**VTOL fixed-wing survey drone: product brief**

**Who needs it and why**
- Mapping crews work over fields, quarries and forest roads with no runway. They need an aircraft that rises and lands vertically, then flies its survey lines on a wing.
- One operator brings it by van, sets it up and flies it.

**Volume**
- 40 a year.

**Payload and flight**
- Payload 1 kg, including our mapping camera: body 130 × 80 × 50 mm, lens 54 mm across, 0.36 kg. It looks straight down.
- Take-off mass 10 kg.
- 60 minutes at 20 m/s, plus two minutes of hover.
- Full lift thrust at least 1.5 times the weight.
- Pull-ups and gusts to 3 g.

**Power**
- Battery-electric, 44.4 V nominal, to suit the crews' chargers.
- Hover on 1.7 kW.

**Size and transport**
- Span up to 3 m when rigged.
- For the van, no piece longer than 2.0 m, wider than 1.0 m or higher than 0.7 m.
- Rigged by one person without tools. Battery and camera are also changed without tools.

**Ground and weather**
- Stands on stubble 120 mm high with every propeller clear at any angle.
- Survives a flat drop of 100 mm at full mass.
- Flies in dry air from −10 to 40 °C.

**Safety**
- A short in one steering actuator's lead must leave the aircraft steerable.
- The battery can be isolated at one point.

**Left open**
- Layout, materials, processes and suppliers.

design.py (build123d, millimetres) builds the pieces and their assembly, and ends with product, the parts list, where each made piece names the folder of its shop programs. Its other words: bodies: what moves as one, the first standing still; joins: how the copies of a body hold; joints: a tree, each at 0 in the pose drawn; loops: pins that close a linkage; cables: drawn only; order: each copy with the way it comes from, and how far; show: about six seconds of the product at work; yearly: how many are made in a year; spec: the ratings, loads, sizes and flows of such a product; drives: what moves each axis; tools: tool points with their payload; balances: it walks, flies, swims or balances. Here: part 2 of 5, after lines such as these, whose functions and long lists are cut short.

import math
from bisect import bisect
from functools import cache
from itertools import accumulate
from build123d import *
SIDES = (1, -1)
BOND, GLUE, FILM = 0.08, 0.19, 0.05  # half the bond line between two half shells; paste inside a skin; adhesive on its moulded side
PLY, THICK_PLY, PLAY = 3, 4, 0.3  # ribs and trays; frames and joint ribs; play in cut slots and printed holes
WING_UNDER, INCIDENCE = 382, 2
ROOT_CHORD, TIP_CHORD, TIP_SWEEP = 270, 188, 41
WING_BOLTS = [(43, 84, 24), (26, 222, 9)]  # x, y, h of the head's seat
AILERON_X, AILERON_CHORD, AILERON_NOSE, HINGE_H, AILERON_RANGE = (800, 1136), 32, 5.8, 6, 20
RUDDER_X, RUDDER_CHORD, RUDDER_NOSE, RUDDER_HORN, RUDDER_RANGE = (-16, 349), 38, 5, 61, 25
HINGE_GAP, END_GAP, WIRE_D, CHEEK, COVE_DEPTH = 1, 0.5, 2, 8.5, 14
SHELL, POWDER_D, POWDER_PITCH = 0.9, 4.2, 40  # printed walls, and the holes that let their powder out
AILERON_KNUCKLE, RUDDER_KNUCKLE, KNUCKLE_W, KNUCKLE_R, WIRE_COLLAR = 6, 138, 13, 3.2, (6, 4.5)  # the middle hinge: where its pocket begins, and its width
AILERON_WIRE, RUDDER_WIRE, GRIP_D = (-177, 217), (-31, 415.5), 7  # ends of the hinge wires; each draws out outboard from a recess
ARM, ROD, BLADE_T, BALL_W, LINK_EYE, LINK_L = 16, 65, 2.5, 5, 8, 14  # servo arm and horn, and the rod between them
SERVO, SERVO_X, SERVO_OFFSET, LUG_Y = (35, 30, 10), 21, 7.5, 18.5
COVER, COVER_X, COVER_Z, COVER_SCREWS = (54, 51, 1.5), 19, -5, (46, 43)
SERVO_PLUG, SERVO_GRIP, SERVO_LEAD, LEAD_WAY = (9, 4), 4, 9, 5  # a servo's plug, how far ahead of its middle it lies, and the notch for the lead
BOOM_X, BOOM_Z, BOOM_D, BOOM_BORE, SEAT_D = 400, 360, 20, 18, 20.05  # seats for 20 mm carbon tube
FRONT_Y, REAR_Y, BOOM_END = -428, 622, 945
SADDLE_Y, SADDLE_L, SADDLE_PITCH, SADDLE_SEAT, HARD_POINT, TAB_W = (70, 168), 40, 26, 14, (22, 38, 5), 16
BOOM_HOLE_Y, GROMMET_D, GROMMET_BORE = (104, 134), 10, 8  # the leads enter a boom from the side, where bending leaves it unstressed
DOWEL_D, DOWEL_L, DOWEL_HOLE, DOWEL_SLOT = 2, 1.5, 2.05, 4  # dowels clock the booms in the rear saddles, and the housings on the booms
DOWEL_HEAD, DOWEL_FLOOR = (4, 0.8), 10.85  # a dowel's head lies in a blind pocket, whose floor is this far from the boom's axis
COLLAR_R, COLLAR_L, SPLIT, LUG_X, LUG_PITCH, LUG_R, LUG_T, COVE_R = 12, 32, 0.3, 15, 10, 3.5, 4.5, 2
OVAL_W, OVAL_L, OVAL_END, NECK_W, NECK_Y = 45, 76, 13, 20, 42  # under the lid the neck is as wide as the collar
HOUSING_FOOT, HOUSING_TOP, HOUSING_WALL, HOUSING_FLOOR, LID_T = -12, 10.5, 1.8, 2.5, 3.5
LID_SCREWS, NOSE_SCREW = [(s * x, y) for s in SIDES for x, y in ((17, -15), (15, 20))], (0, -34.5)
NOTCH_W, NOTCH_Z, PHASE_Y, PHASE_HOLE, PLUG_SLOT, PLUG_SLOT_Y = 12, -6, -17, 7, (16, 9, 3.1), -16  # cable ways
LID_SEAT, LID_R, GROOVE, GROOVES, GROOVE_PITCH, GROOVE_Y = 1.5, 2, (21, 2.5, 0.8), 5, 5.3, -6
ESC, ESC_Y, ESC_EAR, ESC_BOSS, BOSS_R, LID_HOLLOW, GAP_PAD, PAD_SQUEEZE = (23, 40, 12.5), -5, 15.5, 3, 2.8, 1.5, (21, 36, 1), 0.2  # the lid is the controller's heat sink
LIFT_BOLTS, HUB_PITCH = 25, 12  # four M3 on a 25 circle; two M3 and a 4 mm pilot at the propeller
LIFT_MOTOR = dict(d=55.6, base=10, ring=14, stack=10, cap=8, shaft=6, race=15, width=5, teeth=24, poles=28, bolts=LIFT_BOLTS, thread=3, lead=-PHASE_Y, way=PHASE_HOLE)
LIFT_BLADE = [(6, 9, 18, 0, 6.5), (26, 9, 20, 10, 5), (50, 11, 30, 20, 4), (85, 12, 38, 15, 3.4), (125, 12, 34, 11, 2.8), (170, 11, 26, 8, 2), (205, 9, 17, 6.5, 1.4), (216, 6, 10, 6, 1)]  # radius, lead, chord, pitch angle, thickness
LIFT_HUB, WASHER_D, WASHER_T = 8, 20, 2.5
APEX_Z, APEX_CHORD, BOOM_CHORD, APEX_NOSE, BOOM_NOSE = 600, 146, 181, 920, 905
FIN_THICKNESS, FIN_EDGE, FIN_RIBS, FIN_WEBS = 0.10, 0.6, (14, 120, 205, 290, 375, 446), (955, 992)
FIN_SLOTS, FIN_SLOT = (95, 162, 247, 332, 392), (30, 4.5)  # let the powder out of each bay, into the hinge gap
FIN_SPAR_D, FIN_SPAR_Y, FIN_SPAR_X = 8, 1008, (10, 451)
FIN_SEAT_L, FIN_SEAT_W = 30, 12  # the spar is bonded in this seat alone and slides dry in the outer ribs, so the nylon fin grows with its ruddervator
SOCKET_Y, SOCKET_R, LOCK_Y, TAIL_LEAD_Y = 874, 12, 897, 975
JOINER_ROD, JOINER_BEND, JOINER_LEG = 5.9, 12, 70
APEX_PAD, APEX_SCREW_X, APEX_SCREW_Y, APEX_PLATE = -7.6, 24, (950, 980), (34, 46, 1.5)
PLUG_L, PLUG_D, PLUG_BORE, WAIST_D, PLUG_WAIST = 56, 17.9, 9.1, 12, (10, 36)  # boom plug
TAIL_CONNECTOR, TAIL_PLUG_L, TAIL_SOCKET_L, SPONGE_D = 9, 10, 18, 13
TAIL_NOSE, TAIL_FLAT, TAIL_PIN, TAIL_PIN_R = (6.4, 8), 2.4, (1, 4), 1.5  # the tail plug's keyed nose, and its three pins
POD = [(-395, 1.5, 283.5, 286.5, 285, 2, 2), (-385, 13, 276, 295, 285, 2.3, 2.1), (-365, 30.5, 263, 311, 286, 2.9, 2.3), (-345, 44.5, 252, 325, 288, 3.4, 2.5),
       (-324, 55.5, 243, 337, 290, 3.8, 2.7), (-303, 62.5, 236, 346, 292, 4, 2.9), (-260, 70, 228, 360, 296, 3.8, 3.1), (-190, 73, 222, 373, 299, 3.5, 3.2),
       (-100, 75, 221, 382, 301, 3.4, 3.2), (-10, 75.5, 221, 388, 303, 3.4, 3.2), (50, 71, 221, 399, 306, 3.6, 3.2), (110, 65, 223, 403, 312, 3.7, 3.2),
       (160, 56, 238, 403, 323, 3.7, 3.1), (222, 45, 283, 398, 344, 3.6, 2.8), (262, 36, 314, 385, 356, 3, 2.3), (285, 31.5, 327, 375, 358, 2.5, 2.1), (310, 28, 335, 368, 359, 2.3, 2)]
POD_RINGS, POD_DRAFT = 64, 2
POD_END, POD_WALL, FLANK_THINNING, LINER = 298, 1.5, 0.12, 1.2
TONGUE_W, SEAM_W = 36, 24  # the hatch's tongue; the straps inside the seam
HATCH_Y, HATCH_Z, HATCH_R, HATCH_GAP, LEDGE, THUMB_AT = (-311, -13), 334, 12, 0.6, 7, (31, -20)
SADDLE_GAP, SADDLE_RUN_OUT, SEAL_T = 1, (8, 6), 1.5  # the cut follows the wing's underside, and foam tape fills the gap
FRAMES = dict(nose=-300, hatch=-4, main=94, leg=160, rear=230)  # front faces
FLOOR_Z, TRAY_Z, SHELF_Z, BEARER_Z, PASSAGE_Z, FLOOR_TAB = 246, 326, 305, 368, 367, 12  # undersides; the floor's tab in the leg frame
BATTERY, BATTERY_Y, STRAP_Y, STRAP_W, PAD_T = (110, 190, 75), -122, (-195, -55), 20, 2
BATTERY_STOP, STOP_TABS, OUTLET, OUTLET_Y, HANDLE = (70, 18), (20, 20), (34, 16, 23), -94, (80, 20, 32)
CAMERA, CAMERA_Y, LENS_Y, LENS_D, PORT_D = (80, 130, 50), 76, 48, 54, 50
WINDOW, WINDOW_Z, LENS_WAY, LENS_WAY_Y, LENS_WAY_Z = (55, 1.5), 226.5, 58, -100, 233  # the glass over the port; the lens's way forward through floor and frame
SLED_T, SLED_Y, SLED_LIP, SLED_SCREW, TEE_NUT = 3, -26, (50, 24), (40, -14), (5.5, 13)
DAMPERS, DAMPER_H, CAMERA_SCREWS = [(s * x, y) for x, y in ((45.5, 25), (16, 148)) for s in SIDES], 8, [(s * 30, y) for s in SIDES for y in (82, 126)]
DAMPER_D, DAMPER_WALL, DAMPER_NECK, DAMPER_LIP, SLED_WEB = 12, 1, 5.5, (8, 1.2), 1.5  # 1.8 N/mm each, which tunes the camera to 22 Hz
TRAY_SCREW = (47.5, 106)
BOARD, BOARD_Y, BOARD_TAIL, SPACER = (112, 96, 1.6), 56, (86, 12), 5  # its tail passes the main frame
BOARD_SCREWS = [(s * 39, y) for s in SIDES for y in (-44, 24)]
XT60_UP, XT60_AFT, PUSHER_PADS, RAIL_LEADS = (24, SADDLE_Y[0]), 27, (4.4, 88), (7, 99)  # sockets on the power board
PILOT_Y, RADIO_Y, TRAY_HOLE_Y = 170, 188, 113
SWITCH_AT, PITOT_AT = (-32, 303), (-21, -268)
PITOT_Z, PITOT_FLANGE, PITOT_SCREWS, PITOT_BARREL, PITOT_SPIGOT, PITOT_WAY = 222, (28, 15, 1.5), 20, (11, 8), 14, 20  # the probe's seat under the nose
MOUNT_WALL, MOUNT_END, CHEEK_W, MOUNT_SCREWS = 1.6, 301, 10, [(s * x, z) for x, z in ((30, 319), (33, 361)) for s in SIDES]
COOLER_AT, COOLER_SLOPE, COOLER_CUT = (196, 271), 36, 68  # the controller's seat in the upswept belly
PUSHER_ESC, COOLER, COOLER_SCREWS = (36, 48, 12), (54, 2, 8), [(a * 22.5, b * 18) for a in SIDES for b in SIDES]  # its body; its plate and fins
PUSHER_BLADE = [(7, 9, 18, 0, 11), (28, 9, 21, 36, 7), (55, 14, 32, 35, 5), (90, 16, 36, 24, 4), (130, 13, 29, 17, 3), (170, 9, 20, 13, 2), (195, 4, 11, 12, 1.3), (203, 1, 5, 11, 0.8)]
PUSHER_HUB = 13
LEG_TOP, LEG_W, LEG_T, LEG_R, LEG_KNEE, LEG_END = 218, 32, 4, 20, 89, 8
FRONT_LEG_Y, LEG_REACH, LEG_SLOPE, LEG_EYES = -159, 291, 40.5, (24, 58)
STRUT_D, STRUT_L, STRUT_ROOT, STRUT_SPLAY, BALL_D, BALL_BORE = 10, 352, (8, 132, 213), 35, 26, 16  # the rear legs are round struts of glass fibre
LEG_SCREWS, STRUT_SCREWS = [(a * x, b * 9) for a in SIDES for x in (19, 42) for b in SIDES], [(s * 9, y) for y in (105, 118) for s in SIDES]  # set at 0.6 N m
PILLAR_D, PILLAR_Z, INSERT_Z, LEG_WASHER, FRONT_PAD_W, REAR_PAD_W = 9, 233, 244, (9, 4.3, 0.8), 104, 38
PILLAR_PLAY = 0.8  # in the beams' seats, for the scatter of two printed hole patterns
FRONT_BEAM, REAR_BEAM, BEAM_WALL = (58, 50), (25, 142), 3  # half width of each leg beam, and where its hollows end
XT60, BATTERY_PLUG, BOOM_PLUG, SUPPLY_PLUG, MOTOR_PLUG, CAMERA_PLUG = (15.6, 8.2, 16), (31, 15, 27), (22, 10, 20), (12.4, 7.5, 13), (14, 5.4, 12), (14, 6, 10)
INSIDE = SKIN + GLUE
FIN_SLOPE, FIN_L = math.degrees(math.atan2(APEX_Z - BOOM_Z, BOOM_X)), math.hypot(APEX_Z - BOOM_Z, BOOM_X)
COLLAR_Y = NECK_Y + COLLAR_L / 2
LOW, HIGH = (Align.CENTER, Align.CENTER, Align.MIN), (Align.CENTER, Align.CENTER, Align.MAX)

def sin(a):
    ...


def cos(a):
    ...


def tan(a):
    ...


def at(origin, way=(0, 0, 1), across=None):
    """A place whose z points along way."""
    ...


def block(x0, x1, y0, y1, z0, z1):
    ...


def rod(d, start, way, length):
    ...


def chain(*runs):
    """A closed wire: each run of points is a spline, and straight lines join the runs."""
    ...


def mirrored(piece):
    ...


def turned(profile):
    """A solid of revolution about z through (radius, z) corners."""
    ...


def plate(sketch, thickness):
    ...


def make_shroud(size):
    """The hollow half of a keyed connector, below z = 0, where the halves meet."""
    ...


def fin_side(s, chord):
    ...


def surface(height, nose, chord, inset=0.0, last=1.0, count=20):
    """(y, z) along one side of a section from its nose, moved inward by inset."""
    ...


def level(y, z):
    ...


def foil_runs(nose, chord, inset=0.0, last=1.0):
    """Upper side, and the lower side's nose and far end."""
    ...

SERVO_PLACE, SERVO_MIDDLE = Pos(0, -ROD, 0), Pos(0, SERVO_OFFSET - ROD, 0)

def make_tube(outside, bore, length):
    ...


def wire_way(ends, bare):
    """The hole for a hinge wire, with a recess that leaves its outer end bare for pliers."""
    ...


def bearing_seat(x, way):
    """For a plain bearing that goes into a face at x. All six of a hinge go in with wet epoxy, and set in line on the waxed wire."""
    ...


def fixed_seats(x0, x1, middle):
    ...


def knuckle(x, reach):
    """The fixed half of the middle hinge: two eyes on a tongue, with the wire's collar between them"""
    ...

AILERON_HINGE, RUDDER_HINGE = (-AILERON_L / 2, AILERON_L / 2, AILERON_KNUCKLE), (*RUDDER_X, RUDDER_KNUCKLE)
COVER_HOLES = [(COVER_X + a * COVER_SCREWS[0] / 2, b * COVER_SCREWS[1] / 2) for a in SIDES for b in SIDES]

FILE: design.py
def make_servo_cover():  # carries the servo
    with BuildPart() as cover:
        with BuildSketch(Plane.XY.offset(COVER_Z)):
            with Locations((COVER_X, 0)):
                RectangleRounded(*COVER[:2], 3)
            SlotOverall(2 * SERVO_OFFSET + 16, BLADE_T + 1.5, rotation=90, mode=Mode.SUBTRACT)
            with Locations(*COVER_HOLES):
                Circle(1.2, mode=Mode.SUBTRACT)
        extrude(amount=-COVER[2])
        with Locations(*[(SERVO_X, s * LUG_Y, -1) for s in SIDES]):
            Cylinder(3, -1 - COVER_Z, align=HIGH)
            Cylinder(0.85, 8, align=HIGH, mode=Mode.SUBTRACT)
    return cover.part


def servo_bay():
    """The room of a servo and its cover, with the cover's screw holes, and a notch for the lead of either hand."""
    with BuildPart() as bay:
        with BuildSketch(Plane.XY.offset(COVER_Z - 1)):
            with Locations((COVER_X + 0.5, 0)):
                RectangleRounded(47, SERVO[1] + 4, 2)
            with Locations((SERVO_X, 0)):
                RectangleRounded(12, 2 * LUG_Y + 9, 2)
            with Locations(*COVER_HOLES):
                Circle(0.85)
        extrude(amount=1.5 - COVER_Z)
        with Locations(*[(COVER_X + COVER[0] / 2, s * SERVO_LEAD, 0) for s in SIDES]):
            Cylinder(LEAD_WAY / 2, 8, rotation=(0, 90, 0))
        with BuildSketch(Plane.XY.offset(COVER_Z)):
            with Locations((COVER_X, 0)):
                RectangleRounded(COVER[0] + 0.6, COVER[1] + 0.6, 3.3)
        extrude(amount=-6)
    return bay.part


def make_servo_frame():
    with BuildPart() as frame:
        with BuildSketch(Plane.XY.offset(INSIDE - HINGE_H)):
            with Locations((COVER_X, 0)):
                RectangleRounded(COVER[0] + 12, COVER[1] + 12, 5)
        extrude(amount=1.5)
        with BuildSketch(Plane.XY.offset(COVER_Z)):
            with Locations((COVER_X, 0)):
                RectangleRounded(*COVER[:2], 3)
        extrude(amount=-COVER_Z)
        add(servo_bay(), mode=Mode.SUBTRACT)
    return frame.part


def make_link_ball():
    with BuildPart() as ball:
        Sphere(2.4)
        Cylinder(1.7, BALL_W)
        Cylinder(1.025, BALL_W, mode=Mode.SUBTRACT)
    return ball.part


def make_ball_link():  # its shank points along x
    with BuildPart() as link:
        Cylinder(3.8, 2.6)
        add(rod(4, (3, 0, 0), (1, 0, 0), LINK_L - 3))
        Sphere(2.43, mode=Mode.SUBTRACT)
        add(rod(2, (LINK_EYE - 1.5, 0, 0), (1, 0, 0), 10), mode=Mode.SUBTRACT)
    return link.part


def make_pushrod():  # M2 at both ends
    with BuildPart() as wire:
        Cylinder(WIRE_D / 2, ROD - 2 * LINK_EYE, align=LOW)
    return wire.part


# ---------------------------------------------------------------- booms and lift units
def collar_plan(length, centre=0.0):
    """A collar seen from above, with its two lugs."""
    with BuildSketch() as plan:
        with Locations((0, centre)):
            Rectangle(2 * COLLAR_R, length)
            RectangleRounded(2 * (LUG_X + LUG_R), LUG_PITCH + 2 * LUG_R, LUG_R)
        fillet([v for v in plan.vertices() if abs(abs(v.X) - COLLAR_R) < 1e-6 and abs(v.Y - centre) < length / 2 - 1], 3)
    return plan.sketch


def collar_section(cove):
    """The upper half of a collar, in (x, z)."""
    flange = SPLIT + LUG_T
    with BuildSketch() as section:
        Circle(COLLAR_R)
        Rectangle(2 * (LUG_X + LUG_R) + 2, 2 * flange)
        fillet([v for v in section.vertices() if abs(v.X) < COLLAR_R and abs(abs(v.Y) - flange) < 1e-6], cove)
        Circle(SEAT_D / 2, mode=Mode.SUBTRACT)
        with Locations((0, SPLIT)):
            Rectangle(60, 30, align=(Align.CENTER, Align.MIN), mode=Mode.INTERSECT)
    return section.sketch


LUG_HOLES = [(a * LUG_X, b * LUG_PITCH / 2) for a in SIDES for b in SIDES]
HOUSING_COVE = 4


def make_clamp_cap():
    with BuildPart() as cap:
        extrude(Plane.XZ * collar_section(COVE_R), amount=COLLAR_L / 2, both=True)
        extrude(collar_plan(COLLAR_L), amount=COLLAR_R + 1, mode=Mode.INTERSECT)
        with Locations(*LUG_HOLES):
            Cylinder(1.4, 20, mode=Mode.SUBTRACT)
    return cap.part


def make_boom_saddle():  # the boom's axis is y
    with BuildPart() as saddle:
        extrude(Pos(0, 0, SPLIT) * collar_plan(SADDLE_L), amount=WING_UNDER - BOOM_Z - SPLIT)
        Cylinder(SEAT_D / 2, SADDLE_L, rotation=(90, 0, 0), mode=Mode.SUBTRACT)
        Cylinder(DOWEL_HEAD[0] / 2, DOWEL_FLOOR, align=LOW, mode=Mode.SUBTRACT)
        with Locations(*[(0, s * SADDLE_PITCH / 2, SADDLE_SEAT) for s in SIDES]):
            Cylinder(4, 20, align=HIGH, mode=Mode.SUBTRACT)
            Cylinder(2.25, 20, align=LOW, mode=Mode.SUBTRACT)
        with Locations(*[(x, y, SPLIT) for x, y in LUG_HOLES]):
            Cylinder(1.25, 8, align=LOW, mode=Mode.SUBTRACT)
    return saddle.part


def make_boom_dowel():  # stands on its head, which the boom shuts in
    r, head, neck = DOWEL_D / 2, DOWEL_HEAD[0] / 2 - 0.025, DOWEL_HEAD[1]
    return turned([(0, 0), (head, 0), (head, neck), (r, neck), (r, neck + DOWEL_L - 0.3), (r - 0.3, neck + DOWEL_L), (0, neck + DOWEL_L)])


def oval(inset=0.0):
    """Four arcs: the outline of a motor housing."""
    a, b = OVAL_W / 2, OVAL_L / 2 - OVAL_END
    side = (a * a + b * b - OVAL_END ** 2) / (2 * (a - OVAL_END))
    r = OVAL_END - inset
    x, y = r * (side - a) / (side - OVAL_END), b + r * b / (side - OVAL_END)
    with BuildSketch() as outline:
        with BuildLine():
            for s in SIDES:
                ThreePointArc((s * x, -y), (s * (a - inset), 0), (s * x, y))
                ThreePointArc((-x, s * y), (0, s * (b + r)), (x, s * y))
        make_face()
    return outline.sketch


def housing_plan(ends, neck=2 * COLLAR_R):
    with BuildSketch() as plan:
        add(oval())
        for end in ends:
            with Locations((0, end * NECK_Y / 2)):
                Rectangle(neck, NECK_Y)
        fillet([v for v in plan.vertices() if abs(abs(v.X) - neck / 2) < 1e-6 and abs(v.Y) < NECK_Y - 1], 10)
    return plan.sketch


def lid_screws(ends):
    return LID_SCREWS + [NOSE_SCREW] * (len(ends) == 1)


def housing_room(ends):
    with BuildSketch() as room:
        add(oval(HOUSING_WALL))
        with Locations(*lid_screws(ends)):
            Circle(3.2, mode=Mode.SUBTRACT)
        fillet([v for v in room.vertices() if any(abs(math.dist((v.X, v.Y), p) - 3.2) < 1e-4 for p in lid_screws(ends))
                and oval(HOUSING_WALL).wire().distance_to(v) < 1e-4], 3.1)
    return room.sketch


MOTOR_HOLES = [(LIFT_BOLTS / 2 * cos(a), LIFT_BOLTS / 2 * sin(a)) for a in range(45, 360, 90)]
FRONT_ENDS, REAR_ENDS = (1,), (1, -1)


def plug_slot():  # passes the motor's plug
    with BuildSketch() as slot:
        with Locations((0, PLUG_SLOT_Y)):
            RectangleRounded(*PLUG_SLOT)
    return slot.sketch


def housing(ends):
    """The motor's axis is z, and the boom's axis y."""
    with BuildPart() as body:
        extrude(Pos(0, 0, HOUSING_FOOT) * housing_plan(ends), amount=HOUSING_TOP - HOUSING_FOOT)
        for end in ends:
            with BuildPart():
                extrude(Plane((0, end * COLLAR_Y, 0), (1, 0, 0), (0, 1, 0)) * collar_section(HOUSING_COVE), amount=COLLAR_L / 2, both=True)
                extrude(collar_plan(COLLAR_L, end * COLLAR_Y), amount=-COLLAR_R - 1, mode=Mode.INTERSECT)
            with Locations(*[(x, end * COLLAR_Y + y, 0) for x, y in LUG_HOLES]):
                Cylinder(1.25, 20, mode=Mode.SUBTRACT)
            with Locations((0, end * COLLAR_Y, 0)):
                Cylinder(DOWEL_HEAD[0] / 2, DOWEL_FLOOR, align=HIGH, mode=Mode.SUBTRACT)
            add(block(-NOTCH_W / 2, NOTCH_W / 2, *sorted((0, end * NECK_Y)), NOTCH_Z, HOUSING_TOP), mode=Mode.SUBTRACT)
        extrude(Pos(0, 0, HOUSING_FOOT + HOUSING_FLOOR) * housing_room(ends), amount=30, mode=Mode.SUBTRACT)
        with Locations(*[(x, y, HOUSING_TOP) for x, y in lid_screws(ends)]):
            Cylinder(1, 6, align=HIGH, mode=Mode.SUBTRACT)
        with Locations(Pos(0, 0, HOUSING_FOOT)):
            Cylinder(5, 8, mode=Mode.SUBTRACT)
            with Locations(*MOTOR_HOLES):
                Cylinder(1.7, 8, mode=Mode.SUBTRACT)
        extrude(Pos(0, 0, HOUSING_FOOT) * plug_slot(), amount=HOUSING_FLOOR, mode=Mode.SUBTRACT)
    return body.part


def make_front_housing():
    return housing(FRONT_ENDS)


def make_rear_housing():
    return housing(REAR_ENDS)


ESC_SCREWS = [(s * ESC_EAR, 0) for s in SIDES]
GROOVE_PLACES = [(0, GROOVE_Y + (k - (GROOVES - 1) / 2) * GROOVE_PITCH) for k in range(GROOVES)]


def lid_room(ends):
    """The hollow under a lid, round the feet of the controller's bosses"""
    with BuildSketch() as room:
        add(housing_room(ends))
        with Locations(*[(s * OVAL_W / 2, 0) for s in SIDES]):
            SlotCenterToCenter(OVAL_W - 2 * ESC_EAR, 2 * BOSS_R + 1, mode=Mode.SUBTRACT)
        fillet([v for v in room.vertices() if abs(abs(v.Y) - BOSS_R - 0.5) < 1e-4 and abs(v.X) > ESC_EAR + 1], 3.1)
    return room.sketch


def lid(ends):
    with BuildPart() as cover:
        extrude(housing_plan(ends, NECK_W), amount=LID_T)
        fillet(cover.edges().group_by(Axis.Z)[-1], LID_R)
        with BuildSketch(Plane.XY.offset(LID_T)):
            with Locations(*GROOVE_PLACES):
                SlotOverall(*GROOVE[:2])
        extrude(amount=-GROOVE[2], mode=Mode.SUBTRACT)
        extrude(lid_room(ends), amount=LID_HOLLOW, dir=(0, 0, 1), mode=Mode.SUBTRACT)
        with Locations(*[(x, y, LID_SEAT) for x, y in lid_screws(ends)]):
            Cylinder(2.05, 4, align=LOW, mode=Mode.SUBTRACT)
            Cylinder(1.15, 4, align=HIGH, mode=Mode.SUBTRACT)
        with Locations(*[(x, y, -ESC_BOSS) for x, y in ESC_SCREWS]):  # the controller is drawn up against these
            Cylinder(BOSS_R, ESC_BOSS, align=LOW)
            Cylinder(1, ESC_BOSS + 2, align=LOW, mode=Mode.SUBTRACT)
    return cover.part


def make_front_lid():
    return lid(FRONT_ENDS)


def make_rear_lid():
    return lid(REAR_ENDS)


ESC_FACE = LID_HOLLOW + PAD_SQUEEZE - GAP_PAD[2]
ESC_SUPPLY = at((0, ESC_Y + ESC[1] / 2 + SUPPLY_PLUG[2], -0.2 - ESC[2] / 2), (0, 1, 0), (0, 0, 1))  # its sockets: toward the boom, and for the motor underneath
ESC_MOTOR = at((0, 2, -0.2 - ESC[2] - MOTOR_PLUG[1] / 2), (0, -1, 0), (1, 0, 0))


def make_lift_controller():  # z = 0 is the lid's rim; its heat spreader faces the lid
    with BuildPart() as esc:
        with Locations((0, ESC_Y, -0.2)):
            Box(*ESC, align=HIGH)
            Box(*GAP_PAD[:2], ESC_FACE + 0.2, align=LOW)
        with BuildSketch(Plane.XY.offset(-ESC_BOSS)):
            SlotCenterToCenter(2 * ESC_EAR, 2 * BOSS_R)
            with Locations(*ESC_SCREWS):
                Circle(1.2, mode=Mode.SUBTRACT)
        extrude(amount=-1.5)
        add([ESC_SUPPLY * make_shroud(SUPPLY_PLUG), ESC_MOTOR * make_shroud(MOTOR_PLUG)])
    return esc.part


def boom(start, end, collars):
    """Along z from its front end, with x upright. A housing stops on the tube's end, so its dowel runs in a slot"""
    with BuildPart() as tube:
        add(make_tube(BOOM_D, BOOM_BORE, end - start))
        with BuildSketch(Plane.YZ):
            with Locations(*[(0, y - start) for y in collars]):
                SlotOverall(DOWEL_SLOT, DOWEL_HOLE, rotation=90)
        extrude(amount=BOOM_D, both=True, mode=Mode.SUBTRACT)
    return tube.part


def make_main_boom():
    with BuildPart() as tube:
        add(boom(FRONT_Y + NECK_Y, REAR_Y - NECK_Y, (FRONT_Y + COLLAR_Y, REAR_Y - COLLAR_Y)))
        with Locations((0, 0, SADDLE_Y[1] - FRONT_Y - NECK_Y)):  # the rear saddle's dowel alone sets it lengthwise
            Cylinder(DOWEL_HOLE / 2, 2 * BOOM_D, rotation=(0, 90, 0), mode=Mode.SUBTRACT)
        for y in BOOM_HOLE_Y:
            add(rod(GROMMET_D, (0, 0, y - FRONT_Y - NECK_Y), (0, -1, 0), BOOM_D), mode=Mode.SUBTRACT)
    return tube.part


def make_tail_boom():
    with BuildPart() as tube:
        add(boom(REAR_Y + NECK_Y, BOOM_END, [REAR_Y + COLLAR_Y]))
        add(rod(3.4, (0, 0, LOCK_Y - REAR_Y - NECK_Y), (1, 0, 0), BOOM_D), mode=Mode.SUBTRACT)
    return tube.part


def make_boom_grommet():  # bent to the boom, whose axis is z
    with BuildPart() as grommet:
        for d, outside, bore in ((GROMMET_D + 3, BOOM_D + 2.4, BOOM_D), (GROMMET_D, BOOM_D, BOOM_BORE - 1.6)):
            add(Pos(0, 0, -GROMMET_D) * make_tube(outside, bore, 2 * GROMMET_D) & rod(d, (0, 0, 0), (0, -1, 0), BOOM_D))
        add(rod(GROMMET_BORE, (0, 0, 0), (0, -1, 0), BOOM_D), mode=Mode.SUBTRACT)
    return grommet.part


def make_boom_plug():  # takes the tail's lock screw and its connector; z = 0 is the boom's end
    r, small = PLUG_D / 2, PLUG_BORE / 2
    with BuildPart() as plug:
        add(turned([(small, 0), (r, 0), (r, -PLUG_L + 0.8), (r - 0.8, -PLUG_L), (small, -PLUG_L)]))
        with BuildSketch(Plane.XZ):  # the waist saves weight
            with Locations((WAIST_D / 2, -PLUG_WAIST[1])):
                Rectangle(5, PLUG_WAIST[1] - PLUG_WAIST[0], align=(Align.MIN, Align.MIN))
        revolve(axis=Axis.Z, mode=Mode.SUBTRACT)
        add(rod(3, (0, 0, LOCK_Y - BOOM_END), (1, 0, 0), BOOM_D), mode=Mode.SUBTRACT)
    return plug.part


def tail_nose(grown):
    with BuildSketch() as nose:
        Circle(TAIL_NOSE[0] / 2 + grown)
        with Locations((TAIL_FLAT + grown, 0)):
            Rectangle(TAIL_CONNECTOR, TAIL_CONNECTOR, align=(Align.MIN, Align.CENTER), mode=Mode.SUBTRACT)
    return nose.sketch


def make_tail_plug():  # its keyed nose is 4 mm home before three pins, in a triangle, find their contacts
    with BuildPart() as plug:
        Cylinder(TAIL_CONNECTOR / 2, TAIL_PLUG_L, align=HIGH)
        extrude(tail_nose(0), amount=TAIL_NOSE[1])
        chamfer(plug.edges().group_by(Axis.Z)[-1], 0.6)
        with Locations((0, 0, TAIL_NOSE[1])):
            with PolarLocations(TAIL_PIN_R, 3, 60):
                Cylinder(TAIL_PIN[0] / 2, TAIL_PIN[1], align=LOW)
    return plug.part


def make_tail_socket():  # bonded into the boom plug while it is mated, which clocks it
    with BuildPart() as socket:
        Cylinder(TAIL_CONNECTOR / 2, TAIL_SOCKET_L, align=HIGH)
        extrude(tail_nose(0.05), amount=-TAIL_NOSE[1] - 0.2, mode=Mode.SUBTRACT)
        chamfer(socket.faces().sort_by(Axis.Z)[-1].inner_wires()[0].edges(), 0.8)
        with PolarLocations(TAIL_PIN_R, 3, 60):
            Cylinder(TAIL_PIN[0] / 2, TAIL_NOSE[1] + TAIL_PIN[1] + 0.5, align=HIGH, mode=Mode.SUBTRACT)
    return socket.part


# Outrunners stand on their mounting face, z = 0
def motor_races(m):
    return 1.5, m["base"] + m["ring"] + 1 - m["width"]


def motor_length(m):
    return m["base"] + m["ring"] + m["cap"]


def motor_bolts(m):
    return [(m["bolts"] / 2 * cos(a), m["bolts"] / 2 * sin(a)) for a in range(45, 360, 90)]


def make_motor_base(m):
    r, race, top = m["d"] / 2, m["race"] / 2, m["base"] - 0.5
    low, high = motor_races(m)
    with BuildPart() as base:
        add(turned([(race, 0), (21, 0), (r, top - 3), (r, top), (r - 1.2, top), (r - 1.2, top - 2), (race + 2, top - 2), (race + 2, high + m["width"]), (race, high + m["width"]),
                    (race, high), (race - 1, high), (race - 1, low + m["width"]), (race, low + m["width"])]))
        with Locations(*motor_bolts(m)):
            Cylinder(m["thread"] / 2, top - 2, align=LOW, mode=Mode.SUBTRACT)
        with Locations((0, m["lead"])):
            Cylinder(m["way"] / 2, top, align=LOW, mode=Mode.SUBTRACT)
    return base.part


def make_motor_stator(m):
    r, hub = m["d"] / 2 - 3.3, m["race"] / 2 + 2
    yoke = max(hub + 2, 0.62 * r)
    pitch = 2 * math.pi * yoke / m["teeth"]
    with BuildPart() as stator:
        with BuildSketch(Plane.XY.offset(m["base"] + (m["ring"] - m["stack"]) / 2)):
            Circle(yoke + 0.3)
            with PolarLocations((yoke + r) / 2, m["teeth"]):
                Rectangle(r - yoke, 0.4 * pitch)
            with PolarLocations(r - 0.5, m["teeth"]):
                Rectangle(1, 1.1 * pitch)
            Circle(r, mode=Mode.INTERSECT)
            Circle(hub, mode=Mode.SUBTRACT)
        extrude(amount=m["stack"])
        with BuildSketch(Plane.XY.offset(m["base"] + 0.5)):  # the coils
            with PolarLocations((yoke + r) / 2 - 0.2, m["teeth"]):
                Rectangle(r - yoke - 2.2, 0.92 * pitch)
        extrude(amount=m["ring"] - 1)
    return stator.part


def make_motor_ring(m):
    r = m["d"] / 2
    with BuildPart() as ring:
        with BuildSketch(Plane.XY.offset(m["base"])):
            Circle(r)
            Circle(r - 1.2, mode=Mode.SUBTRACT)
        extrude(amount=m["ring"])
        with BuildSketch(Plane.XY.offset(m["base"] + 2)):  # the magnets
            with PolarLocations(r - 2, m["poles"]):
                Rectangle(1.8, 4.6 * (r - 2) / m["poles"])
        extrude(amount=m["ring"] - 4)
    return ring.part


PUSHER_STUD = 26


def make_motor_bell(m):
    r, shaft, foot, top = m["d"] / 2, m["shaft"] / 2, m["base"] + m["ring"], motor_length(m)
    low, high = motor_races(m)
    with BuildPart() as bell:
        add(turned([(0, 0.3), (shaft + 1.2, 0.3), (shaft + 1.2, low - 0.05), (shaft, low - 0.05), (shaft, high + m["width"] + 0.05), (shaft + 1.2, high + m["width"] + 0.05), (shaft + 1.2, foot + 2), (r - 2, foot + 2), (r - 1.2, foot), (r, foot),
                    (r, foot + 3.5), (r - 2, foot + 5), (11, foot + 6), (10, top), (0, top)]))
        with PolarLocations(0.66 * r, 6):
            Cylinder(0.17 * r, 2 * top + 2, mode=Mode.SUBTRACT)
        with Locations((0, 0, top)):
            if m is LIFT_MOTOR:
                Cylinder(2, 4, align=LOW)
                with GridLocations(0, HUB_PITCH, 1, 2):
                    Cylinder(1.5, m["cap"] - 2, align=HIGH, mode=Mode.SUBTRACT)
            else:
                Cylinder(4, PUSHER_STUD, align=LOW)
    return bell.part


def make_motor_bearing(m):
    with BuildPart() as bearing:
        add(make_tube(m["race"], m["shaft"] + 0.04, m["width"]))
        for z in (0, m["width"] - 0.3):
            add(Pos(0, 0, z) * make_tube(m["race"] - 2.4, m["shaft"] + 2.6, 0.3), mode=Mode.SUBTRACT)
    return bearing.part


def propeller(rows, hub, hand, bore, screws=0):
    """Two blades along y; z = 0 lies on the motor, and the air leaves along z."""
    wires = []
    for radius, lead, chord, pitch, thickness in rows:
        points = []
        for k in range(12):
            s = (1 - cos(30 * k)) / 2
            u, v = lead - s * chord, thickness / 2 * sin(30 * k) * (1.25 - 0.7 * s) - 0.1 * chord * s * (1 - s) * bool(pitch)
            points.append(Vector(hand * (u * cos(pitch) + v * sin(pitch)), radius, hub / 2 - u * sin(pitch) + v * cos(pitch)))
        wires.append(Wire([Edge.make_spline(points, periodic=True, parameters=list(range(13)))]))
    with BuildPart() as prop:
        Cylinder(12, hub, align=LOW)
        with PolarLocations(0, 2):
            add(Solid.make_loft(wires))
        Cylinder(bore / 2, 3 * hub, mode=Mode.SUBTRACT)
        if screws:
            with GridLocations(0, screws, 1, 2):
                Cylinder(1.6, 3 * hub, mode=Mode.SUBTRACT)
    return prop.part


def make_lift_propeller(hand):
    return propeller(LIFT_BLADE, LIFT_HUB, hand, 4.05, HUB_PITCH)


def make_pusher_propeller():
    return propeller(PUSHER_BLADE, PUSHER_HUB, 1, 8.05)


def make_hub_plate():
    with BuildSketch() as outline:
        Circle(WASHER_D / 2)
        Circle(2.1, mode=Mode.SUBTRACT)
        with GridLocations(0, HUB_PITCH, 1, 2):
            Circle(1.6, mode=Mode.SUBTRACT)
    return plate(outline.sketch, WASHER_T)

# ---------------------------------------------------------------- tail
def fin_station(x):
    return APEX_NOSE + (BOOM_NOSE - APEX_NOSE) * x / FIN_L, APEX_CHORD + (BOOM_CHORD - APEX_CHORD) * x / FIN_L


def fin_place(side):
    return Location((0, 0, APEX_Z), (0, side * FIN_SLOPE, 0))


def rudder_hinge(side):
    """The hinge frame in a fin, x toward the aircraft's left."""
    sweep = math.degrees(math.atan2(sum(fin_station(FIN_L)) - sum(fin_station(0)), FIN_L))
    return Location((side * RUDDER_HORN, sum(fin_station(RUDDER_HORN)) - RUDDER_CHORD, 0), (0, 0, side * sweep))


def fin_body(x0, x1, inset=0.0, short=0.0):
    wires = []
    for x in (x0, x1):
        nose, chord = fin_station(x)
        side = surface(fin_side, nose, chord, inset, 1 - short / chord)
        wires.append(chain([(x, y, z) for y, z in side], [(x, y, -z) for y, z in side[::-1]]))
    return Solid.make_loft(wires, ruled=True)


@cache
def make_left_fin():
    hinge, end = rudder_hinge(1), sum(fin_station(FIN_L))
    along, up = Plane((FIN_L, 0, 0), (1, 0, 0), (0, 1, 0)), (-sin(FIN_SLOPE), 0, cos(FIN_SLOPE))
    mitre = Plane((FILM, 0, 0), z_dir=(cos(FIN_SLOPE), 0, sin(FIN_SLOPE)))
    with BuildPart() as room:  # ribs, webs, spar seat, servo frame and screw bosses stand in it
        add(fin_body(-15, FIN_L - SOCKET_R - 1, SHELL, RUDDER_CHORD + RUDDER_NOSE + HINGE_GAP + 1.2))
        with Locations(*[(x, FIN_SPAR_Y, 0) for x in FIN_RIBS]):
            Box(1.6, 300, 30, mode=Mode.SUBTRACT)
        split(bisect_by=mitre.offset(1.6))
        with BuildSketch(Plane.YZ.offset(-10)):
            with Locations((TAIL_LEAD_Y - 10, 0)):
                SlotOverall(44, 8)
        extrude(amount=FIN_RIBS[-1] + 12)
        for y in FIN_WEBS:
            add(block(FIN_RIBS[1], FIN_RIBS[-1], y - SHELL / 2, y + SHELL / 2, -15, 15), mode=Mode.SUBTRACT)
        with Locations((FIN_SPAR_X[0] + FIN_SEAT_L / 2, FIN_SPAR_Y, 0)):
            Box(FIN_SEAT_L, FIN_SEAT_W, 30, mode=Mode.SUBTRACT)
        with Locations(hinge * SERVO_MIDDLE * Pos(COVER_X, 0, 0)):
            Box(COVER[0] + 4, COVER[1] + 4, 12, align=HIGH, mode=Mode.SUBTRACT)
        with Locations(*[(APEX_SCREW_X, y, -1) for y in APEX_SCREW_Y]):
            Cylinder(4.5, 10, align=HIGH, mode=Mode.SUBTRACT)
    with BuildPart() as fin:
        add(fin_body(-12, FIN_L))
        with BuildSketch(Plane.XY):  # the boom's socket
            with BuildLine():
                Polyline((FIN_L, end + 1), (FIN_L, SOCKET_Y), (FIN_L + SOCKET_R - 1, SOCKET_Y), (FIN_L + SOCKET_R, SOCKET_Y + 1), (FIN_L + SOCKET_R, TAIL_LEAD_Y + 20))
                Spline((FIN_L + SOCKET_R, TAIL_LEAD_Y + 20), (FIN_L + 7, end - 6), tangents=[(0, 1), (-0.1, 1)])
                RadiusArc((FIN_L + 7, end - 6), (FIN_L, end + 1), -8)
            make_face()
        revolve(axis=Axis((FIN_L, 0, 0), (0, 1, 0)))
        add(block(8, APEX_PLATE[0] + 2, APEX_SCREW_Y[0] - 10, APEX_SCREW_Y[1] + 10, APEX_PAD, -3))
        add(room.part, mode=Mode.SUBTRACT)
        seat, floor = (BOOM_D + PLAY) / 2, BOOM_END + TAIL_PLUG_L
        add(along.location * turned([(0, SOCKET_Y), (seat + 0.45, SOCKET_Y), (seat, SOCKET_Y + 0.8), (seat, BOOM_END), (SPONGE_D / 2 + 0.05, BOOM_END), (SPONGE_D / 2 + 0.05, floor),
                                     (3, floor), (3, floor + 1.5), (10.6, floor + 1.5), (10.6, TAIL_LEAD_Y + 25), (6, end - 18), (0, end - 18)]), mode=Mode.SUBTRACT)
        add(rod(9, (FIN_L - 16, TAIL_LEAD_Y, 0), (1, 0, 0), 12), mode=Mode.SUBTRACT)
        add(rod(3.4, (FIN_L, LOCK_Y, 0), up, 20), mode=Mode.SUBTRACT)
        add(rod(6.2, Vector(FIN_L, LOCK_Y, 0) + Vector(up) * (SOCKET_R - 0.5), up, 3), mode=Mode.SUBTRACT)
        add(rod(FIN_SPAR_D + PLAY, (-10, FIN_SPAR_Y, 0), (1, 0, 0), FIN_SPAR_X[1] + 10), mode=Mode.SUBTRACT)
        add(hinge * block(RUDDER_X[0] - END_GAP, RUDDER_X[1] + END_GAP, -RUDDER_NOSE - HINGE_GAP, 60, -10, 10), mode=Mode.SUBTRACT)
        with BuildSketch(Plane.XZ.offset(1 - FIN_WEBS[0])):
            with Locations(*[(x, 0) for x in FIN_SLOTS]):
                SlotOverall(*FIN_SLOT)
        extrude(amount=FIN_WEBS[0] - end, mode=Mode.SUBTRACT)
        add(hinge * wire_way(RUDDER_WIRE, 4), mode=Mode.SUBTRACT)
        add(hinge * knuckle(RUDDER_KNUCKLE, RUDDER_NOSE + HINGE_GAP + 1))
        add([hinge * bearing_seat(*place) for place in fixed_seats(*RUDDER_HINGE)], mode=Mode.SUBTRACT)
        add(hinge * SERVO_MIDDLE * servo_bay(), mode=Mode.SUBTRACT)
        with Locations(*[(APEX_SCREW_X, y, APEX_PAD) for y in APEX_SCREW_Y]):
            Cylinder(2, 7, align=LOW, mode=Mode.SUBTRACT)
        split(bisect_by=mitre)
    return fin.part


def make_right_fin():
    return mirrored(make_left_fin())


def make_tail_joiner():  # a bent rod in the two spar tubes; the apex is the origin
    with BuildPart() as joiner:
        with BuildLine() as path:
            FilletPolyline(*[(s * JOINER_LEG * cos(FIN_SLOPE), 0, -abs(s) * JOINER_LEG * sin(FIN_SLOPE)) for s in (-1, 0, 1)], radius=JOINER_BEND)
        with BuildSketch(Plane(path.line @ 0, z_dir=path.line % 0)):
            Circle(JOINER_ROD / 2)
        sweep()
    return joiner.part


def strap(corners, thickness, radius, width):
    """A strip bent along (x, z) corners of its middle, with that inner radius."""
    with BuildPart() as bent:
        with BuildLine() as path:
            FilletPolyline(*[(x, 0, z) for x, z in corners], radius=radius + thickness / 2)
        start = Vector(corners[0][0], 0, corners[0][1])
        with BuildSketch(Plane(start, (0, 1, 0), Vector(corners[1][0], 0, corners[1][1]) - start)):
            Rectangle(width, thickness)
        sweep(path=path.line)
    return bent.part


def apex_point(side, x, z):
    return side * (x * cos(FIN_SLOPE) + z * sin(FIN_SLOPE)), z * cos(FIN_SLOPE) - x * sin(FIN_SLOPE)


def make_apex_plate():  # locks the two fins from below
    reach, width, thickness = APEX_PLATE
    middle = APEX_PAD - thickness / 2
    with BuildPart() as joiner:
        add(strap([apex_point(-1, reach, middle), (0, middle / cos(FIN_SLOPE)), apex_point(1, reach, middle)], thickness, thickness, width))
        for side in SIDES:
            with Locations(*[Rot(0, side * FIN_SLOPE, 0) * Pos(side * APEX_SCREW_X, y - sum(APEX_SCREW_Y) / 2, middle) for y in APEX_SCREW_Y]):
                Cylinder(1.7, 4, mode=Mode.SUBTRACT)
    return joiner.part


# ---------------------------------------------------------------- pod
def pod_row(y):
    """The row at y, on curves that pass through the given rows and never overshoot them."""
    k = min(max(sum(row[0] <= y for row in POD) - 1, 0), len(POD) - 2)
    rate = lambda j, i: (POD[j + 1][i] - POD[j][i]) / (POD[j + 1][0] - POD[j][0])

    def slope(j, i):
        p, q = rate(max(j - 1, 0), i), rate(min(j, len(POD) - 2), i)
        return 2 * p * q / (p + q) if p * q > 0 else 0

    step = POD[k + 1][0] - POD[k][0]
    t = (y - POD[k][0]) / step
    return [(1 + 2 * t) * (1 - t) ** 2 * POD[k][i] + t * (1 - t) ** 2 * step * slope(k, i) + t * t * (3 - 2 * t) * POD[k + 1][i] + t * t * (t - 1) * step * slope(k + 1, i) for i in range(1, 7)]


def pod_point(y, angle):
    half, keel, crown, widest, above, below = pod_row(y)
    high, power = (crown - widest, above) if sin(angle) > 0 else (widest - keel, below)
    reach = (abs(cos(angle)) ** power + abs(sin(angle)) ** power) ** (-1 / power)
    x = half * reach * cos(angle)
    return Vector(x, y, widest + (high - abs(x) * tan(POD_DRAFT)) * reach * sin(angle))


def pod_ring(y, inset=0.0):
    """Points round the pod at y, from the keel, inset square to the skin."""
    points = []
    for angle in range(-90, 270, 10):
        here, round_it = pod_point(y, angle), pod_point(y, angle + 0.5) - pod_point(y, angle - 0.5)
        out = Vector(round_it.Z, 0, -round_it.X).normalized()
        flare = (pod_point(y + 2, angle) - pod_point(y - 2, angle)).dot(out) / 4
        points.append(here - out * (inset - FLANK_THINNING * cos(angle) ** 2 * (inset == POD_WALL)) * math.hypot(1, flare))
    return points


def ring_wire(points):
    across = Vector((points[1] - points[-1]).X / 2, 0, 0)
    return Wire([Edge.make_spline(points + points[:1], [across, across], parameters=list(range(len(points) + 1)), scale=False)])


@cache
def pod_stations():
    """Places at even steps along the skin, so that the loft runs fair."""
    ys, angles = range(POD[0][0], POD[-1][0] + 1, 3), range(-75, 90, 30)
    run = [0, *accumulate(sum((pod_point(b, angle) - pod_point(a, angle)).length for angle in angles) for a, b in zip(ys, ys[1:]))]
    steps = [(bisect(run, s := run[-1] * k / POD_RINGS) - 1, s) for k in range(POD_RINGS)]
    return [ys[i] + 3 * (s - run[i]) / (run[i + 1] - run[i]) for i, s in steps] + [ys[-1]]


@cache
def pod_body(inset=0.0):
    """The pod, inset; what lies deeper than the wall begins behind the point of the nose."""
    tip, *ys = pod_stations()
    return Solid.make_loft([ring_wire(pod_ring(y, inset)) for y in (ys[2:] if inset > POD_WALL else [tip + 1.6 * max(inset, 0), *ys])])


def skin_z(x, y, above):
    half, keel, crown, widest, *powers = pod_row(y)
    power, lean = powers[not above], abs(x) * tan(POD_DRAFT)
    return widest + ((crown - lean if above else keel + lean) - widest) * (1 - abs(x / half) ** power) ** (1 / power)


BOW_HOLES = [(x, FRONT_LEG_Y + y) for x, y in LEG_SCREWS]
LEG_HOLES = BOW_HOLES + STRUT_SCREWS
SADDLE_Z = WING_UNDER - SADDLE_GAP
LINED = POD_WALL + GLUE


def hatch_opening(grown):
    with BuildSketch() as opening:
        with Locations((sum(HATCH_Y) / 2, HATCH_Z - grown)):
            RectangleRounded(HATCH_Y[1] - HATCH_Y[0] + 2 * grown, 100, HATCH_R + grown, align=(Align.CENTER, Align.MIN))
    return opening.sketch


COOLER_SEAT = at((0, *COOLER_AT), (0, sin(COOLER_SLOPE), -cos(COOLER_SLOPE)), (-1, 0, 0))  # z points out of the belly, y aft along it


def cooler_cut():
    with BuildSketch() as cut:
        with Locations(Location(COOLER_AT, COOLER_SLOPE)):
            RectangleRounded(COOLER_CUT, 40, 6.5, align=(Align.CENTER, Align.MAX))
    return cut.sketch


def saddle_cut():
    nose = [(y, SADDLE_Z + h) for y, h in (level(*p) for p in foil_runs(0, ROOT_CHORD)[1][2:])]
    lead, end, top = (nose[0][0] - SADDLE_RUN_OUT[0], nose[0][1] + SADDLE_RUN_OUT[1]), POD_END + 30, SADDLE_Z + 50
    with BuildSketch() as cut:
        add(Face(chain([lead], nose, [(end, SADDLE_Z)], [(end, top)], [(lead[0], top)])))
    return cut.sketch


def pod_cuts():
    """The hatch opening, the wing's saddle and the pusher controller's seat, in (y, z)."""
    with BuildSketch() as cuts:
        add([hatch_opening(0), cooler_cut(), saddle_cut()])
    return cuts.sketch


def pod_holes(side):
    """(point on the skin, way out, diameter) of each drilled hole."""
    holes = [((x, y, skin_z(x, y, False)), (0, 0, -1), PILLAR_D + 0.5) for x, y in LEG_HOLES if x * side > 0]
    holes.append(((0, LENS_Y, skin_z(0, LENS_Y, False)), (0, 0, -1), PORT_D))
    if side < 0:
        holes.append(((-pod_row(SWITCH_AT[0])[0], *SWITCH_AT), (-1, 0, 0), 6.2))
        holes.append(((*PITOT_AT, skin_z(*PITOT_AT, False)), (0, 0, -1), PITOT_SPIGOT + 0.5))
    return holes


@cache
def pod_half():
    with BuildPart() as shell:
        add(pod_body() & block(BOND, 90, -400, POD_END, 200, 420))
        add(pod_body(POD_WALL), mode=Mode.SUBTRACT)
        extrude(Plane.YZ * pod_cuts(), amount=90, dir=(1, 0, 0), mode=Mode.SUBTRACT)
    return shell.part


def pod_side(side):
    with BuildPart() as shell:
        add(pod_half() if side > 0 else mirrored(pod_half()))
        for point, way, d in pod_holes(side):
            add(rod(d, Vector(point) + Vector(way) * 4, Vector(way) * -1, 11), mode=Mode.SUBTRACT)
    return shell.part


def make_left_pod_half():
    return pod_side(1)


def make_right_pod_half():
    return pod_side(-1)


def make_saddle_seal():  # tape all round the saddle's edge, drawn free: the wing squeezes it by a third
    with BuildPart() as tape:
        with BuildSketch(Plane.YZ):
            add(saddle_cut())
            add(Pos(0, SEAL_T) * saddle_cut(), mode=Mode.SUBTRACT)
            Rectangle(2 * ROOT_CHORD, 3 * SADDLE_Z, mode=Mode.INTERSECT)
        extrude(amount=90, both=True)
        add(pod_body(), mode=Mode.INTERSECT)
        add(pod_body(LINED + LINER), mode=Mode.SUBTRACT)
    return tape.part


def hatch_box(grown):
    return Plane.YZ.offset(-90) * plate(hatch_opening(grown), 180)


THUMB_Z = skin_z(*THUMB_AT, True)
THUMB_SEAT = max(skin_z(THUMB_AT[0] + 4.5 * cos(a), THUMB_AT[1] + 4.5 * sin(a), True) for a in range(0, 360, 15)) + 0.2
THUMB_INSERT = THUMB_Z - LINED - 2


def make_hatch():
    y, half = HATCH_Y[0] + LEDGE, TONGUE_W / 2
    with BuildPart() as tongue:  # hooks under the rim at the front
        add(pod_body(POD_WALL / 2) & block(-half, half, y + 2, y + 14, HATCH_Z - 5, 400))
        add(pod_body(LINED + LINER + 0.6) & block(2 - half, half - 2, y - 5, y + 3, HATCH_Z - 5, 400))
        add(pod_body(LINED + LINER + 2.8), mode=Mode.SUBTRACT)
    with BuildPart() as hatch:
        add(pod_body() & hatch_box(-HATCH_GAP))
        add(rod(9, (*THUMB_AT, THUMB_SEAT), (0, 0, -1), 2))  # a flat seat for the thumb screw
        add(pod_body(POD_WALL), mode=Mode.SUBTRACT)
        add(tongue.part)
        with Locations((*THUMB_AT, THUMB_Z)):
            Cylinder(1.7, 10, mode=Mode.SUBTRACT)
    return hatch.part


def make_hatch_rim():  # lines the opening, straps the seam, and gives the hatch a ledge
    with BuildPart() as rim:
        add(pod_body(LINED) & hatch_box(LEDGE))
        add(pod_body(LINED + LINER), mode=Mode.SUBTRACT)
        add(hatch_box(-LEDGE), mode=Mode.SUBTRACT)
        add(pod_body(LINED + 0.3) & rod(11, (*THUMB_AT, THUMB_Z - 11), (0, 0, 1), 12))
        add(rod(4, (*THUMB_AT, THUMB_Z - 12), (0, 0, 1), 14), mode=Mode.SUBTRACT)
        add(rod(7, (*THUMB_AT, THUMB_INSERT), (0, 0, 1), 5), mode=Mode.SUBTRACT)  # room for the washer that keeps the screw in the hatch
    return rim.part


def seam_strap(reach, solid, paste):
    """Laps the seam of the pod's halves from inside, and lines their edges up"""
    with BuildPart() as lap:
        add(pod_body(POD_WALL + paste) & reach)
        add(pod_body(LINED + LINER) - solid, mode=Mode.SUBTRACT)
    return lap.part


def make_nose_strap():  # from the hatch rim round the nose, which it bridges, to the front leg beam
    half, tip = SEAM_W / 2, POD[0][0]
    reach = block(-half, half, tip, FRONT_LEG_Y - LEG_W / 2 - 0.1, 200, POD[0][4]) + block(-half, half, tip, HATCH_Y[0] - LEDGE - 0.1, POD[0][4], 420)
    return seam_strap(reach, block(-90, 90, tip, pod_stations()[3] + 1.5, 200, 420), GLUE - BOND)


def make_keel_strap():  # on to the main frame, with a seat for the lens window
    seat = rod(WINDOW[0] + 6, (0, LENS_Y, WINDOW_Z + WINDOW[1]), (0, 0, -1), 20)
    with BuildPart() as lap:
        add(seam_strap(block(-SEAM_W / 2, SEAM_W / 2, FRONT_LEG_Y + LEG_W / 2 + 0.1, FRAMES["main"] - 0.1, 200, FLOOR_Z) + seat, seat, GLUE))
        add(block(-SEAM_W / 6, SEAM_W / 6, FRONT_LEG_Y, FRAMES["main"], 200, FLOOR_Z) - pod_body(LINED + 0.3), mode=Mode.SUBTRACT)  # room for the seam's bead
        with Locations((0, LENS_Y, WINDOW_Z)):
            Cylinder((WINDOW[0] + PLAY) / 2, 5, align=LOW, mode=Mode.SUBTRACT)
            Cylinder(PORT_D / 2, 20, align=HIGH, mode=Mode.SUBTRACT)
    return lap.part


def make_controller_frame():  # closes the cut in the belly from frame to frame, and carries the pusher's controller with its fins in the wind
    with BuildPart() as seat:
        add(pod_body(LINED - BOND) & block(-60, 60, FRAMES["leg"] + THICK_PLY + 0.1, FRAMES["rear"] - 0.1, 200, 340))
        add(COOLER_SEAT * block(-60, 60, -90, 90, -120, -10), mode=Mode.SUBTRACT)
        add(pod_body(LINED + LINER) & COOLER_SEAT * block(-60, 60, -60, 60, -11, -2.5), mode=Mode.SUBTRACT)
        extrude(Plane.YZ * cooler_cut(), amount=60, both=True, mode=Mode.SUBTRACT)
        with Locations(COOLER_SEAT):
            with Locations(*COOLER_SCREWS):
                Cylinder(4, 7, align=HIGH)
                Cylinder(2, 7, align=HIGH, mode=Mode.SUBTRACT)
            Box(PUSHER_ESC[0] + 2 * PLAY, PUSHER_ESC[1] + 2 * PLAY, 10, mode=Mode.SUBTRACT)
    return seat.part


def frame(name, opening, top=None, paste=FILM, ease=1.0, holes=()):
    """A frame in (x, z) round an opening given by the corners of its left half. On a taper it wedges in on one edge"""
    faces = zip(pod_ring(FRAMES[name], POD_WALL + paste), pod_ring(FRAMES[name] + THICK_PLY, POD_WALL + paste))
    middle = pod_row(FRAMES[name])[3]
    with BuildSketch() as outline:
        add(Face(ring_wire([Vector(ease * p.X, p.Z) for pair in faces for p in [min(pair, key=lambda p: math.hypot(p.X, p.Z - middle))]])))
        if top:
            with Locations((0, top)):
                Rectangle(200, 100, align=(Align.CENTER, Align.MIN), mode=Mode.SUBTRACT)
        for corners in opening:
            Polygon(*corners, *[(-x, z) for x, z in corners[::-1]], align=None, mode=Mode.SUBTRACT)
        for hole in holes:
            with Locations(hole):
                Circle(1.7, mode=Mode.SUBTRACT)
    return plate(outline.sketch, THICK_PLY)


def tab_slot(half, z, thickness):
    return [(half + PLAY / 2, z), (half + PLAY / 2, z + thickness + PLAY)]


def seam_notch(name):
    half = SEAM_W / 2 + PLAY
    return [(half, 200), (half, max(skin_z(half, FRAMES[name] + y, False) for y in (0, THICK_PLY)) + LINED + LINER + PLAY)]


def make_nose_frame():
    return frame("nose", [seam_notch("nose"), tab_slot(15, FLOOR_Z, THICK_PLY), tab_slot(15, SHELF_Z, PLY), [(30, 258), (46, 272), (46, 290), (38, 298)]], HATCH_Z - LEDGE - 1)


def make_hatch_frame():
    return frame("hatch", [seam_notch("hatch"), [(LENS_WAY / 2, LENS_WAY_Z), (LENS_WAY / 2, FLOOR_Z), (52.2, FLOOR_Z), (52.2, 252), (64, 270), (64, 306), (44, 318), (44, TRAY_Z), (60, TRAY_Z), (60, 352), (44, PASSAGE_Z)]], paste=GLUE, ease=0.998)


def make_main_frame():
    return frame("main", [[(42.2, FLOOR_Z), (42.2, 252), (54, 270), (55, 306), (44, 318), (44, TRAY_Z), (54, TRAY_Z), (54, 354), (44, PASSAGE_Z)]], SADDLE_Z, GLUE)


def make_leg_frame():  # takes the rear legs' heels on its full depth, either side of the camera sled's tongue, and carries the avionics tray
    return frame("leg", [tab_slot(FLOOR_TAB / 2, FLOOR_Z, THICK_PLY + SLED_T), [(20, 282), (38, 298), (38, TRAY_Z + 1)]], TRAY_Z)


def make_rear_frame():
    return frame("rear", [tab_slot(15, TRAY_Z, PLY), [(10, 302), (24, 312), (24, 321)], [(26, 335), (26, 358), (20, 364)]], SADDLE_Z, holes=MOUNT_SCREWS)


def deck(corners):
    """The outline of a flat deck from the corners of its left half."""
    with BuildSketch() as outline:
        Polygon(*corners, *[(-x, y) for x, y in corners[::-1]], align=None)
    return outline.sketch


STRAP_X, STOP_Y = 44, BATTERY_Y - BATTERY[1] / 2 - 0.5 - THICK_PLY / 2
SLED_SCREWS = [(s * SLED_SCREW[0], SLED_SCREW[1]) for s in SIDES]


def lens_way():
    with BuildSketch() as slot:
        with Locations((0, (LENS_WAY_Y + LENS_Y) / 2)):
            SlotCenterToCenter(LENS_Y - LENS_WAY_Y, LENS_WAY, rotation=90)
    return slot.sketch


def make_floor():
    front = FRAMES["nose"] + THICK_PLY
    with BuildSketch() as outline:
        add(deck([(15, front - THICK_PLY), (15, front), (30, front), (52, -225), (52, 36), (42, 76), (42, 104), (25, FRAMES["leg"]), (FLOOR_TAB / 2, FRAMES["leg"]), (FLOOR_TAB / 2, FRAMES["leg"] + THICK_PLY)]))
        with Locations(*[(s * STRAP_X, y) for s in SIDES for y in STRAP_Y]):
            SlotOverall(STRAP_W + 6, 4, rotation=90, mode=Mode.SUBTRACT)
        add(lens_way(), mode=Mode.SUBTRACT)
        with Locations(*SLED_SCREWS):
            Circle(TEE_NUT[0] / 2, mode=Mode.SUBTRACT)
        with Locations(*[(s * STOP_TABS[0], STOP_Y) for s in SIDES]):
            Rectangle(STOP_TABS[1] + PLAY, THICK_PLY + PLAY, mode=Mode.SUBTRACT)
        with Locations(PITOT_AT):
            Circle(PITOT_WAY / 2, mode=Mode.SUBTRACT)
    return plate(outline.sketch, THICK_PLY)


def make_battery_stop():  # stands on two tabs in the floor
    with BuildSketch() as outline:
        Rectangle(*BATTERY_STOP, align=(Align.CENTER, Align.MIN))
        fillet(outline.vertices().group_by(Axis.Y)[-1], 6)
        with GridLocations(2 * STOP_TABS[0], 0, 2, 1):
            Rectangle(STOP_TABS[1], THICK_PLY, align=(Align.CENTER, Align.MAX))
    return plate(outline.sketch, THICK_PLY)


def make_camera_sled():  # draws forward by its lip and lifts out of the hatch, with dampers and camera on it; the lip also stops the battery
    rear, tongue = FRAMES["leg"], FLOOR_TAB / 2 - 0.2
    with BuildPart() as sled:
        with BuildSketch():
            add(deck([(48, SLED_Y), (51.5, 17), (51.5, 33), (39, 60), (39, 104), (23, rear - 0.2), (tongue, rear - 0.2), (tongue - 1, rear + THICK_PLY)]))
            with Locations((0, LENS_Y)):
                Circle(LENS_WAY / 2, mode=Mode.SUBTRACT)
            for y, width, length in ((-3, 56, 26), (113, 44, 52)):
                with Locations((0, y)):
                    RectangleRounded(width, length, 8, mode=Mode.SUBTRACT)
            with Locations(*SLED_SCREWS):
                Circle(2.2, mode=Mode.SUBTRACT)
        extrude(amount=SLED_T)
        chamfer(sled.edges().filter_by(Axis.X).group_by(Axis.Y)[-1], 0.8)
        with BuildSketch(Plane.XZ.offset(-SLED_Y)):
            with Locations((0, SLED_LIP[1] / 2)):
                Rectangle(*SLED_LIP)
                SlotOverall(SLED_LIP[0] - 14, SLED_LIP[1] - 12, mode=Mode.SUBTRACT)
        extrude(amount=-SLED_T - 1)
        with Locations(*[Location((x, y, 0), (180, 0, 0)) for x, y in DAMPERS]):
            CounterBoreHole(DAMPER_NECK / 2, DAMPER_LIP[0] / 2 + PLAY, SLED_T - SLED_WEB, SLED_T + 1)
    return sled.part


def make_tee_nut():  # its flange lies under z = 0; its prongs are left off
    barrel, flange = TEE_NUT[0] / 2 + 0.02, TEE_NUT[1] / 2
    return turned([(2, -1), (flange, -1), (flange, 0), (barrel, 0), (barrel, THICK_PLY - 0.3), (2, THICK_PLY - 0.3)])


def make_camera_tray():
    with BuildSketch() as outline:
        add(deck([(36, 12), (53, 17), (53, 33), (38, 60), (38, 130), (23, 156)]))
        with Locations((0, LENS_Y)):
            Circle(LENS_D / 2 + 1, mode=Mode.SUBTRACT)
        with Locations((0, 112)):
            RectangleRounded(40, 44, 8, mode=Mode.SUBTRACT)
        with Locations(*DAMPERS):
            Circle(DAMPER_NECK / 2, mode=Mode.SUBTRACT)
        with Locations(*CAMERA_SCREWS):
            Circle(1.7, mode=Mode.SUBTRACT)
    return plate(outline.sketch, PLY)


BOARD_PINS = dict(battery=(0, 22 - BOARD[1] / 2, 15, 6), front=(XT60_UP[0], XT60_UP[1] - BOARD_Y, 7.2, 4.5), rear=(XT60_AFT, BOARD[1] / 2 - 15.4, 7.2, 2.7),
                  pusher=(0, PUSHER_PADS[1] - BOARD_Y, 2 * PUSHER_PADS[0], 3))  # x, y, pitch and hole of each pair of power pins


def make_avionics_tray():
    rear = FRAMES["rear"]
    with BuildSketch() as outline:
        add(deck([(52, FRAMES["hatch"]), (52, 114), (36, 200), (30, rear - 0.2), (15, rear - 0.2), (15, rear + THICK_PLY)]))
        with Locations((0, BOARD_Y + 4)):
            RectangleRounded(68, 84, 6, mode=Mode.SUBTRACT)
        with Locations((0, TRAY_HOLE_Y)):
            Circle(4, mode=Mode.SUBTRACT)
        with Locations(*[(x, BOARD_Y + y) for x, y in BOARD_SCREWS], *[(s * TRAY_SCREW[0], TRAY_SCREW[1]) for s in SIDES]):
            Circle(1.7, mode=Mode.SUBTRACT)
    return plate(outline.sketch, PLY)


def make_nose_shelf():
    front = FRAMES["nose"] + THICK_PLY
    return plate(deck([(15, front - THICK_PLY), (15, front), (40, front), (28, front + 52)]), PLY)


def make_tray_lug():
    with BuildPart() as lug:
        with BuildSketch(Plane.YZ):
            Polygon((-8, 0), (-8, -16), (-5, -16), (5, -9), (5, 0), align=None)
        extrude(amount=4.5, both=True)
        Cylinder(1.15, 8, align=HIGH, mode=Mode.SUBTRACT)
    return lug.part


def bearer(x, y, name):
    """Takes two wing bolts across the pod's top"""
    with BuildPart() as beam:
        add(pod_body(LINED - BOND) & block(-80, 80, y - 7, FRAMES[name] - 0.1, BEARER_Z, SADDLE_Z))
        add(block(-x + 8, x - 8, y - 8, FRAMES[name] - 2.5, BEARER_Z + 2.5, SADDLE_Z - 2.5), mode=Mode.SUBTRACT)
        with Locations(*[(s * x, y, SADDLE_Z) for s in SIDES]):
            Cylinder(3, 11.5, align=HIGH, mode=Mode.SUBTRACT)
    return beam.part


def make_front_bearer():
    return bearer(*WING_BOLTS[0][:2], "main")


def make_rear_bearer():
    return bearer(*WING_BOLTS[1][:2], "rear")


BOW_Y, HEEL_Y = (FRONT_LEG_Y - LEG_W / 2, FRONT_LEG_Y + LEG_W / 2), (FRAMES["main"] + THICK_PLY + 0.1, FRAMES["leg"] + THICK_PLY)
BEAM_TOP, LEG_MIDDLE, LEG_UNDER = FLOOR_Z - 0.1, LEG_TOP - LEG_T / 2, LEG_TOP - LEG_T
STRUT_REACH = STRUT_L - BALL_BORE + BALL_D / 2
STRUT_SLOPE = math.degrees(math.asin((STRUT_ROOT[2] - BALL_D / 2) / STRUT_REACH))
STRUT_PLANES = [Location((s * STRUT_ROOT[0], *STRUT_ROOT[1:]), (0, 0, -s * STRUT_SPLAY)) for s in SIDES]
STRUTS = [plane * Rot(-90 - STRUT_SLOPE, 0, 0) for plane in STRUT_PLANES]


def leg_beam(half, y0, y1, holes, hollows):
    """An I-beam: one flange is bonded to the belly and the other to the floor, each over its whole face"""
    with BuildPart() as room:
        add([block(*hollow, 200, BEAM_TOP - BEAM_WALL) for hollow in hollows])
        add(pod_body(LINED + BEAM_WALL), mode=Mode.INTERSECT)
    with BuildPart() as beam:
        add(block(-half, half, y0, y1, 200, BEAM_TOP))
        add(room.part, mode=Mode.SUBTRACT)
        with Locations(*[(x, y, INSERT_Z) for x, y in holes]):
            Cylinder(PILLAR_D / 2 + 2.2, INSERT_Z - 200, align=HIGH)
            Cylinder(2.5, 16, mode=Mode.SUBTRACT)
            Cylinder(2.25, 40, align=HIGH, mode=Mode.SUBTRACT)
        with Locations(*[(x, y, PILLAR_Z) for x, y in holes]):
            Cylinder((PILLAR_D + PILLAR_PLAY) / 2, 30, align=HIGH, mode=Mode.SUBTRACT)
        add(pod_body(LINED), mode=Mode.INTERSECT)
    return beam.part
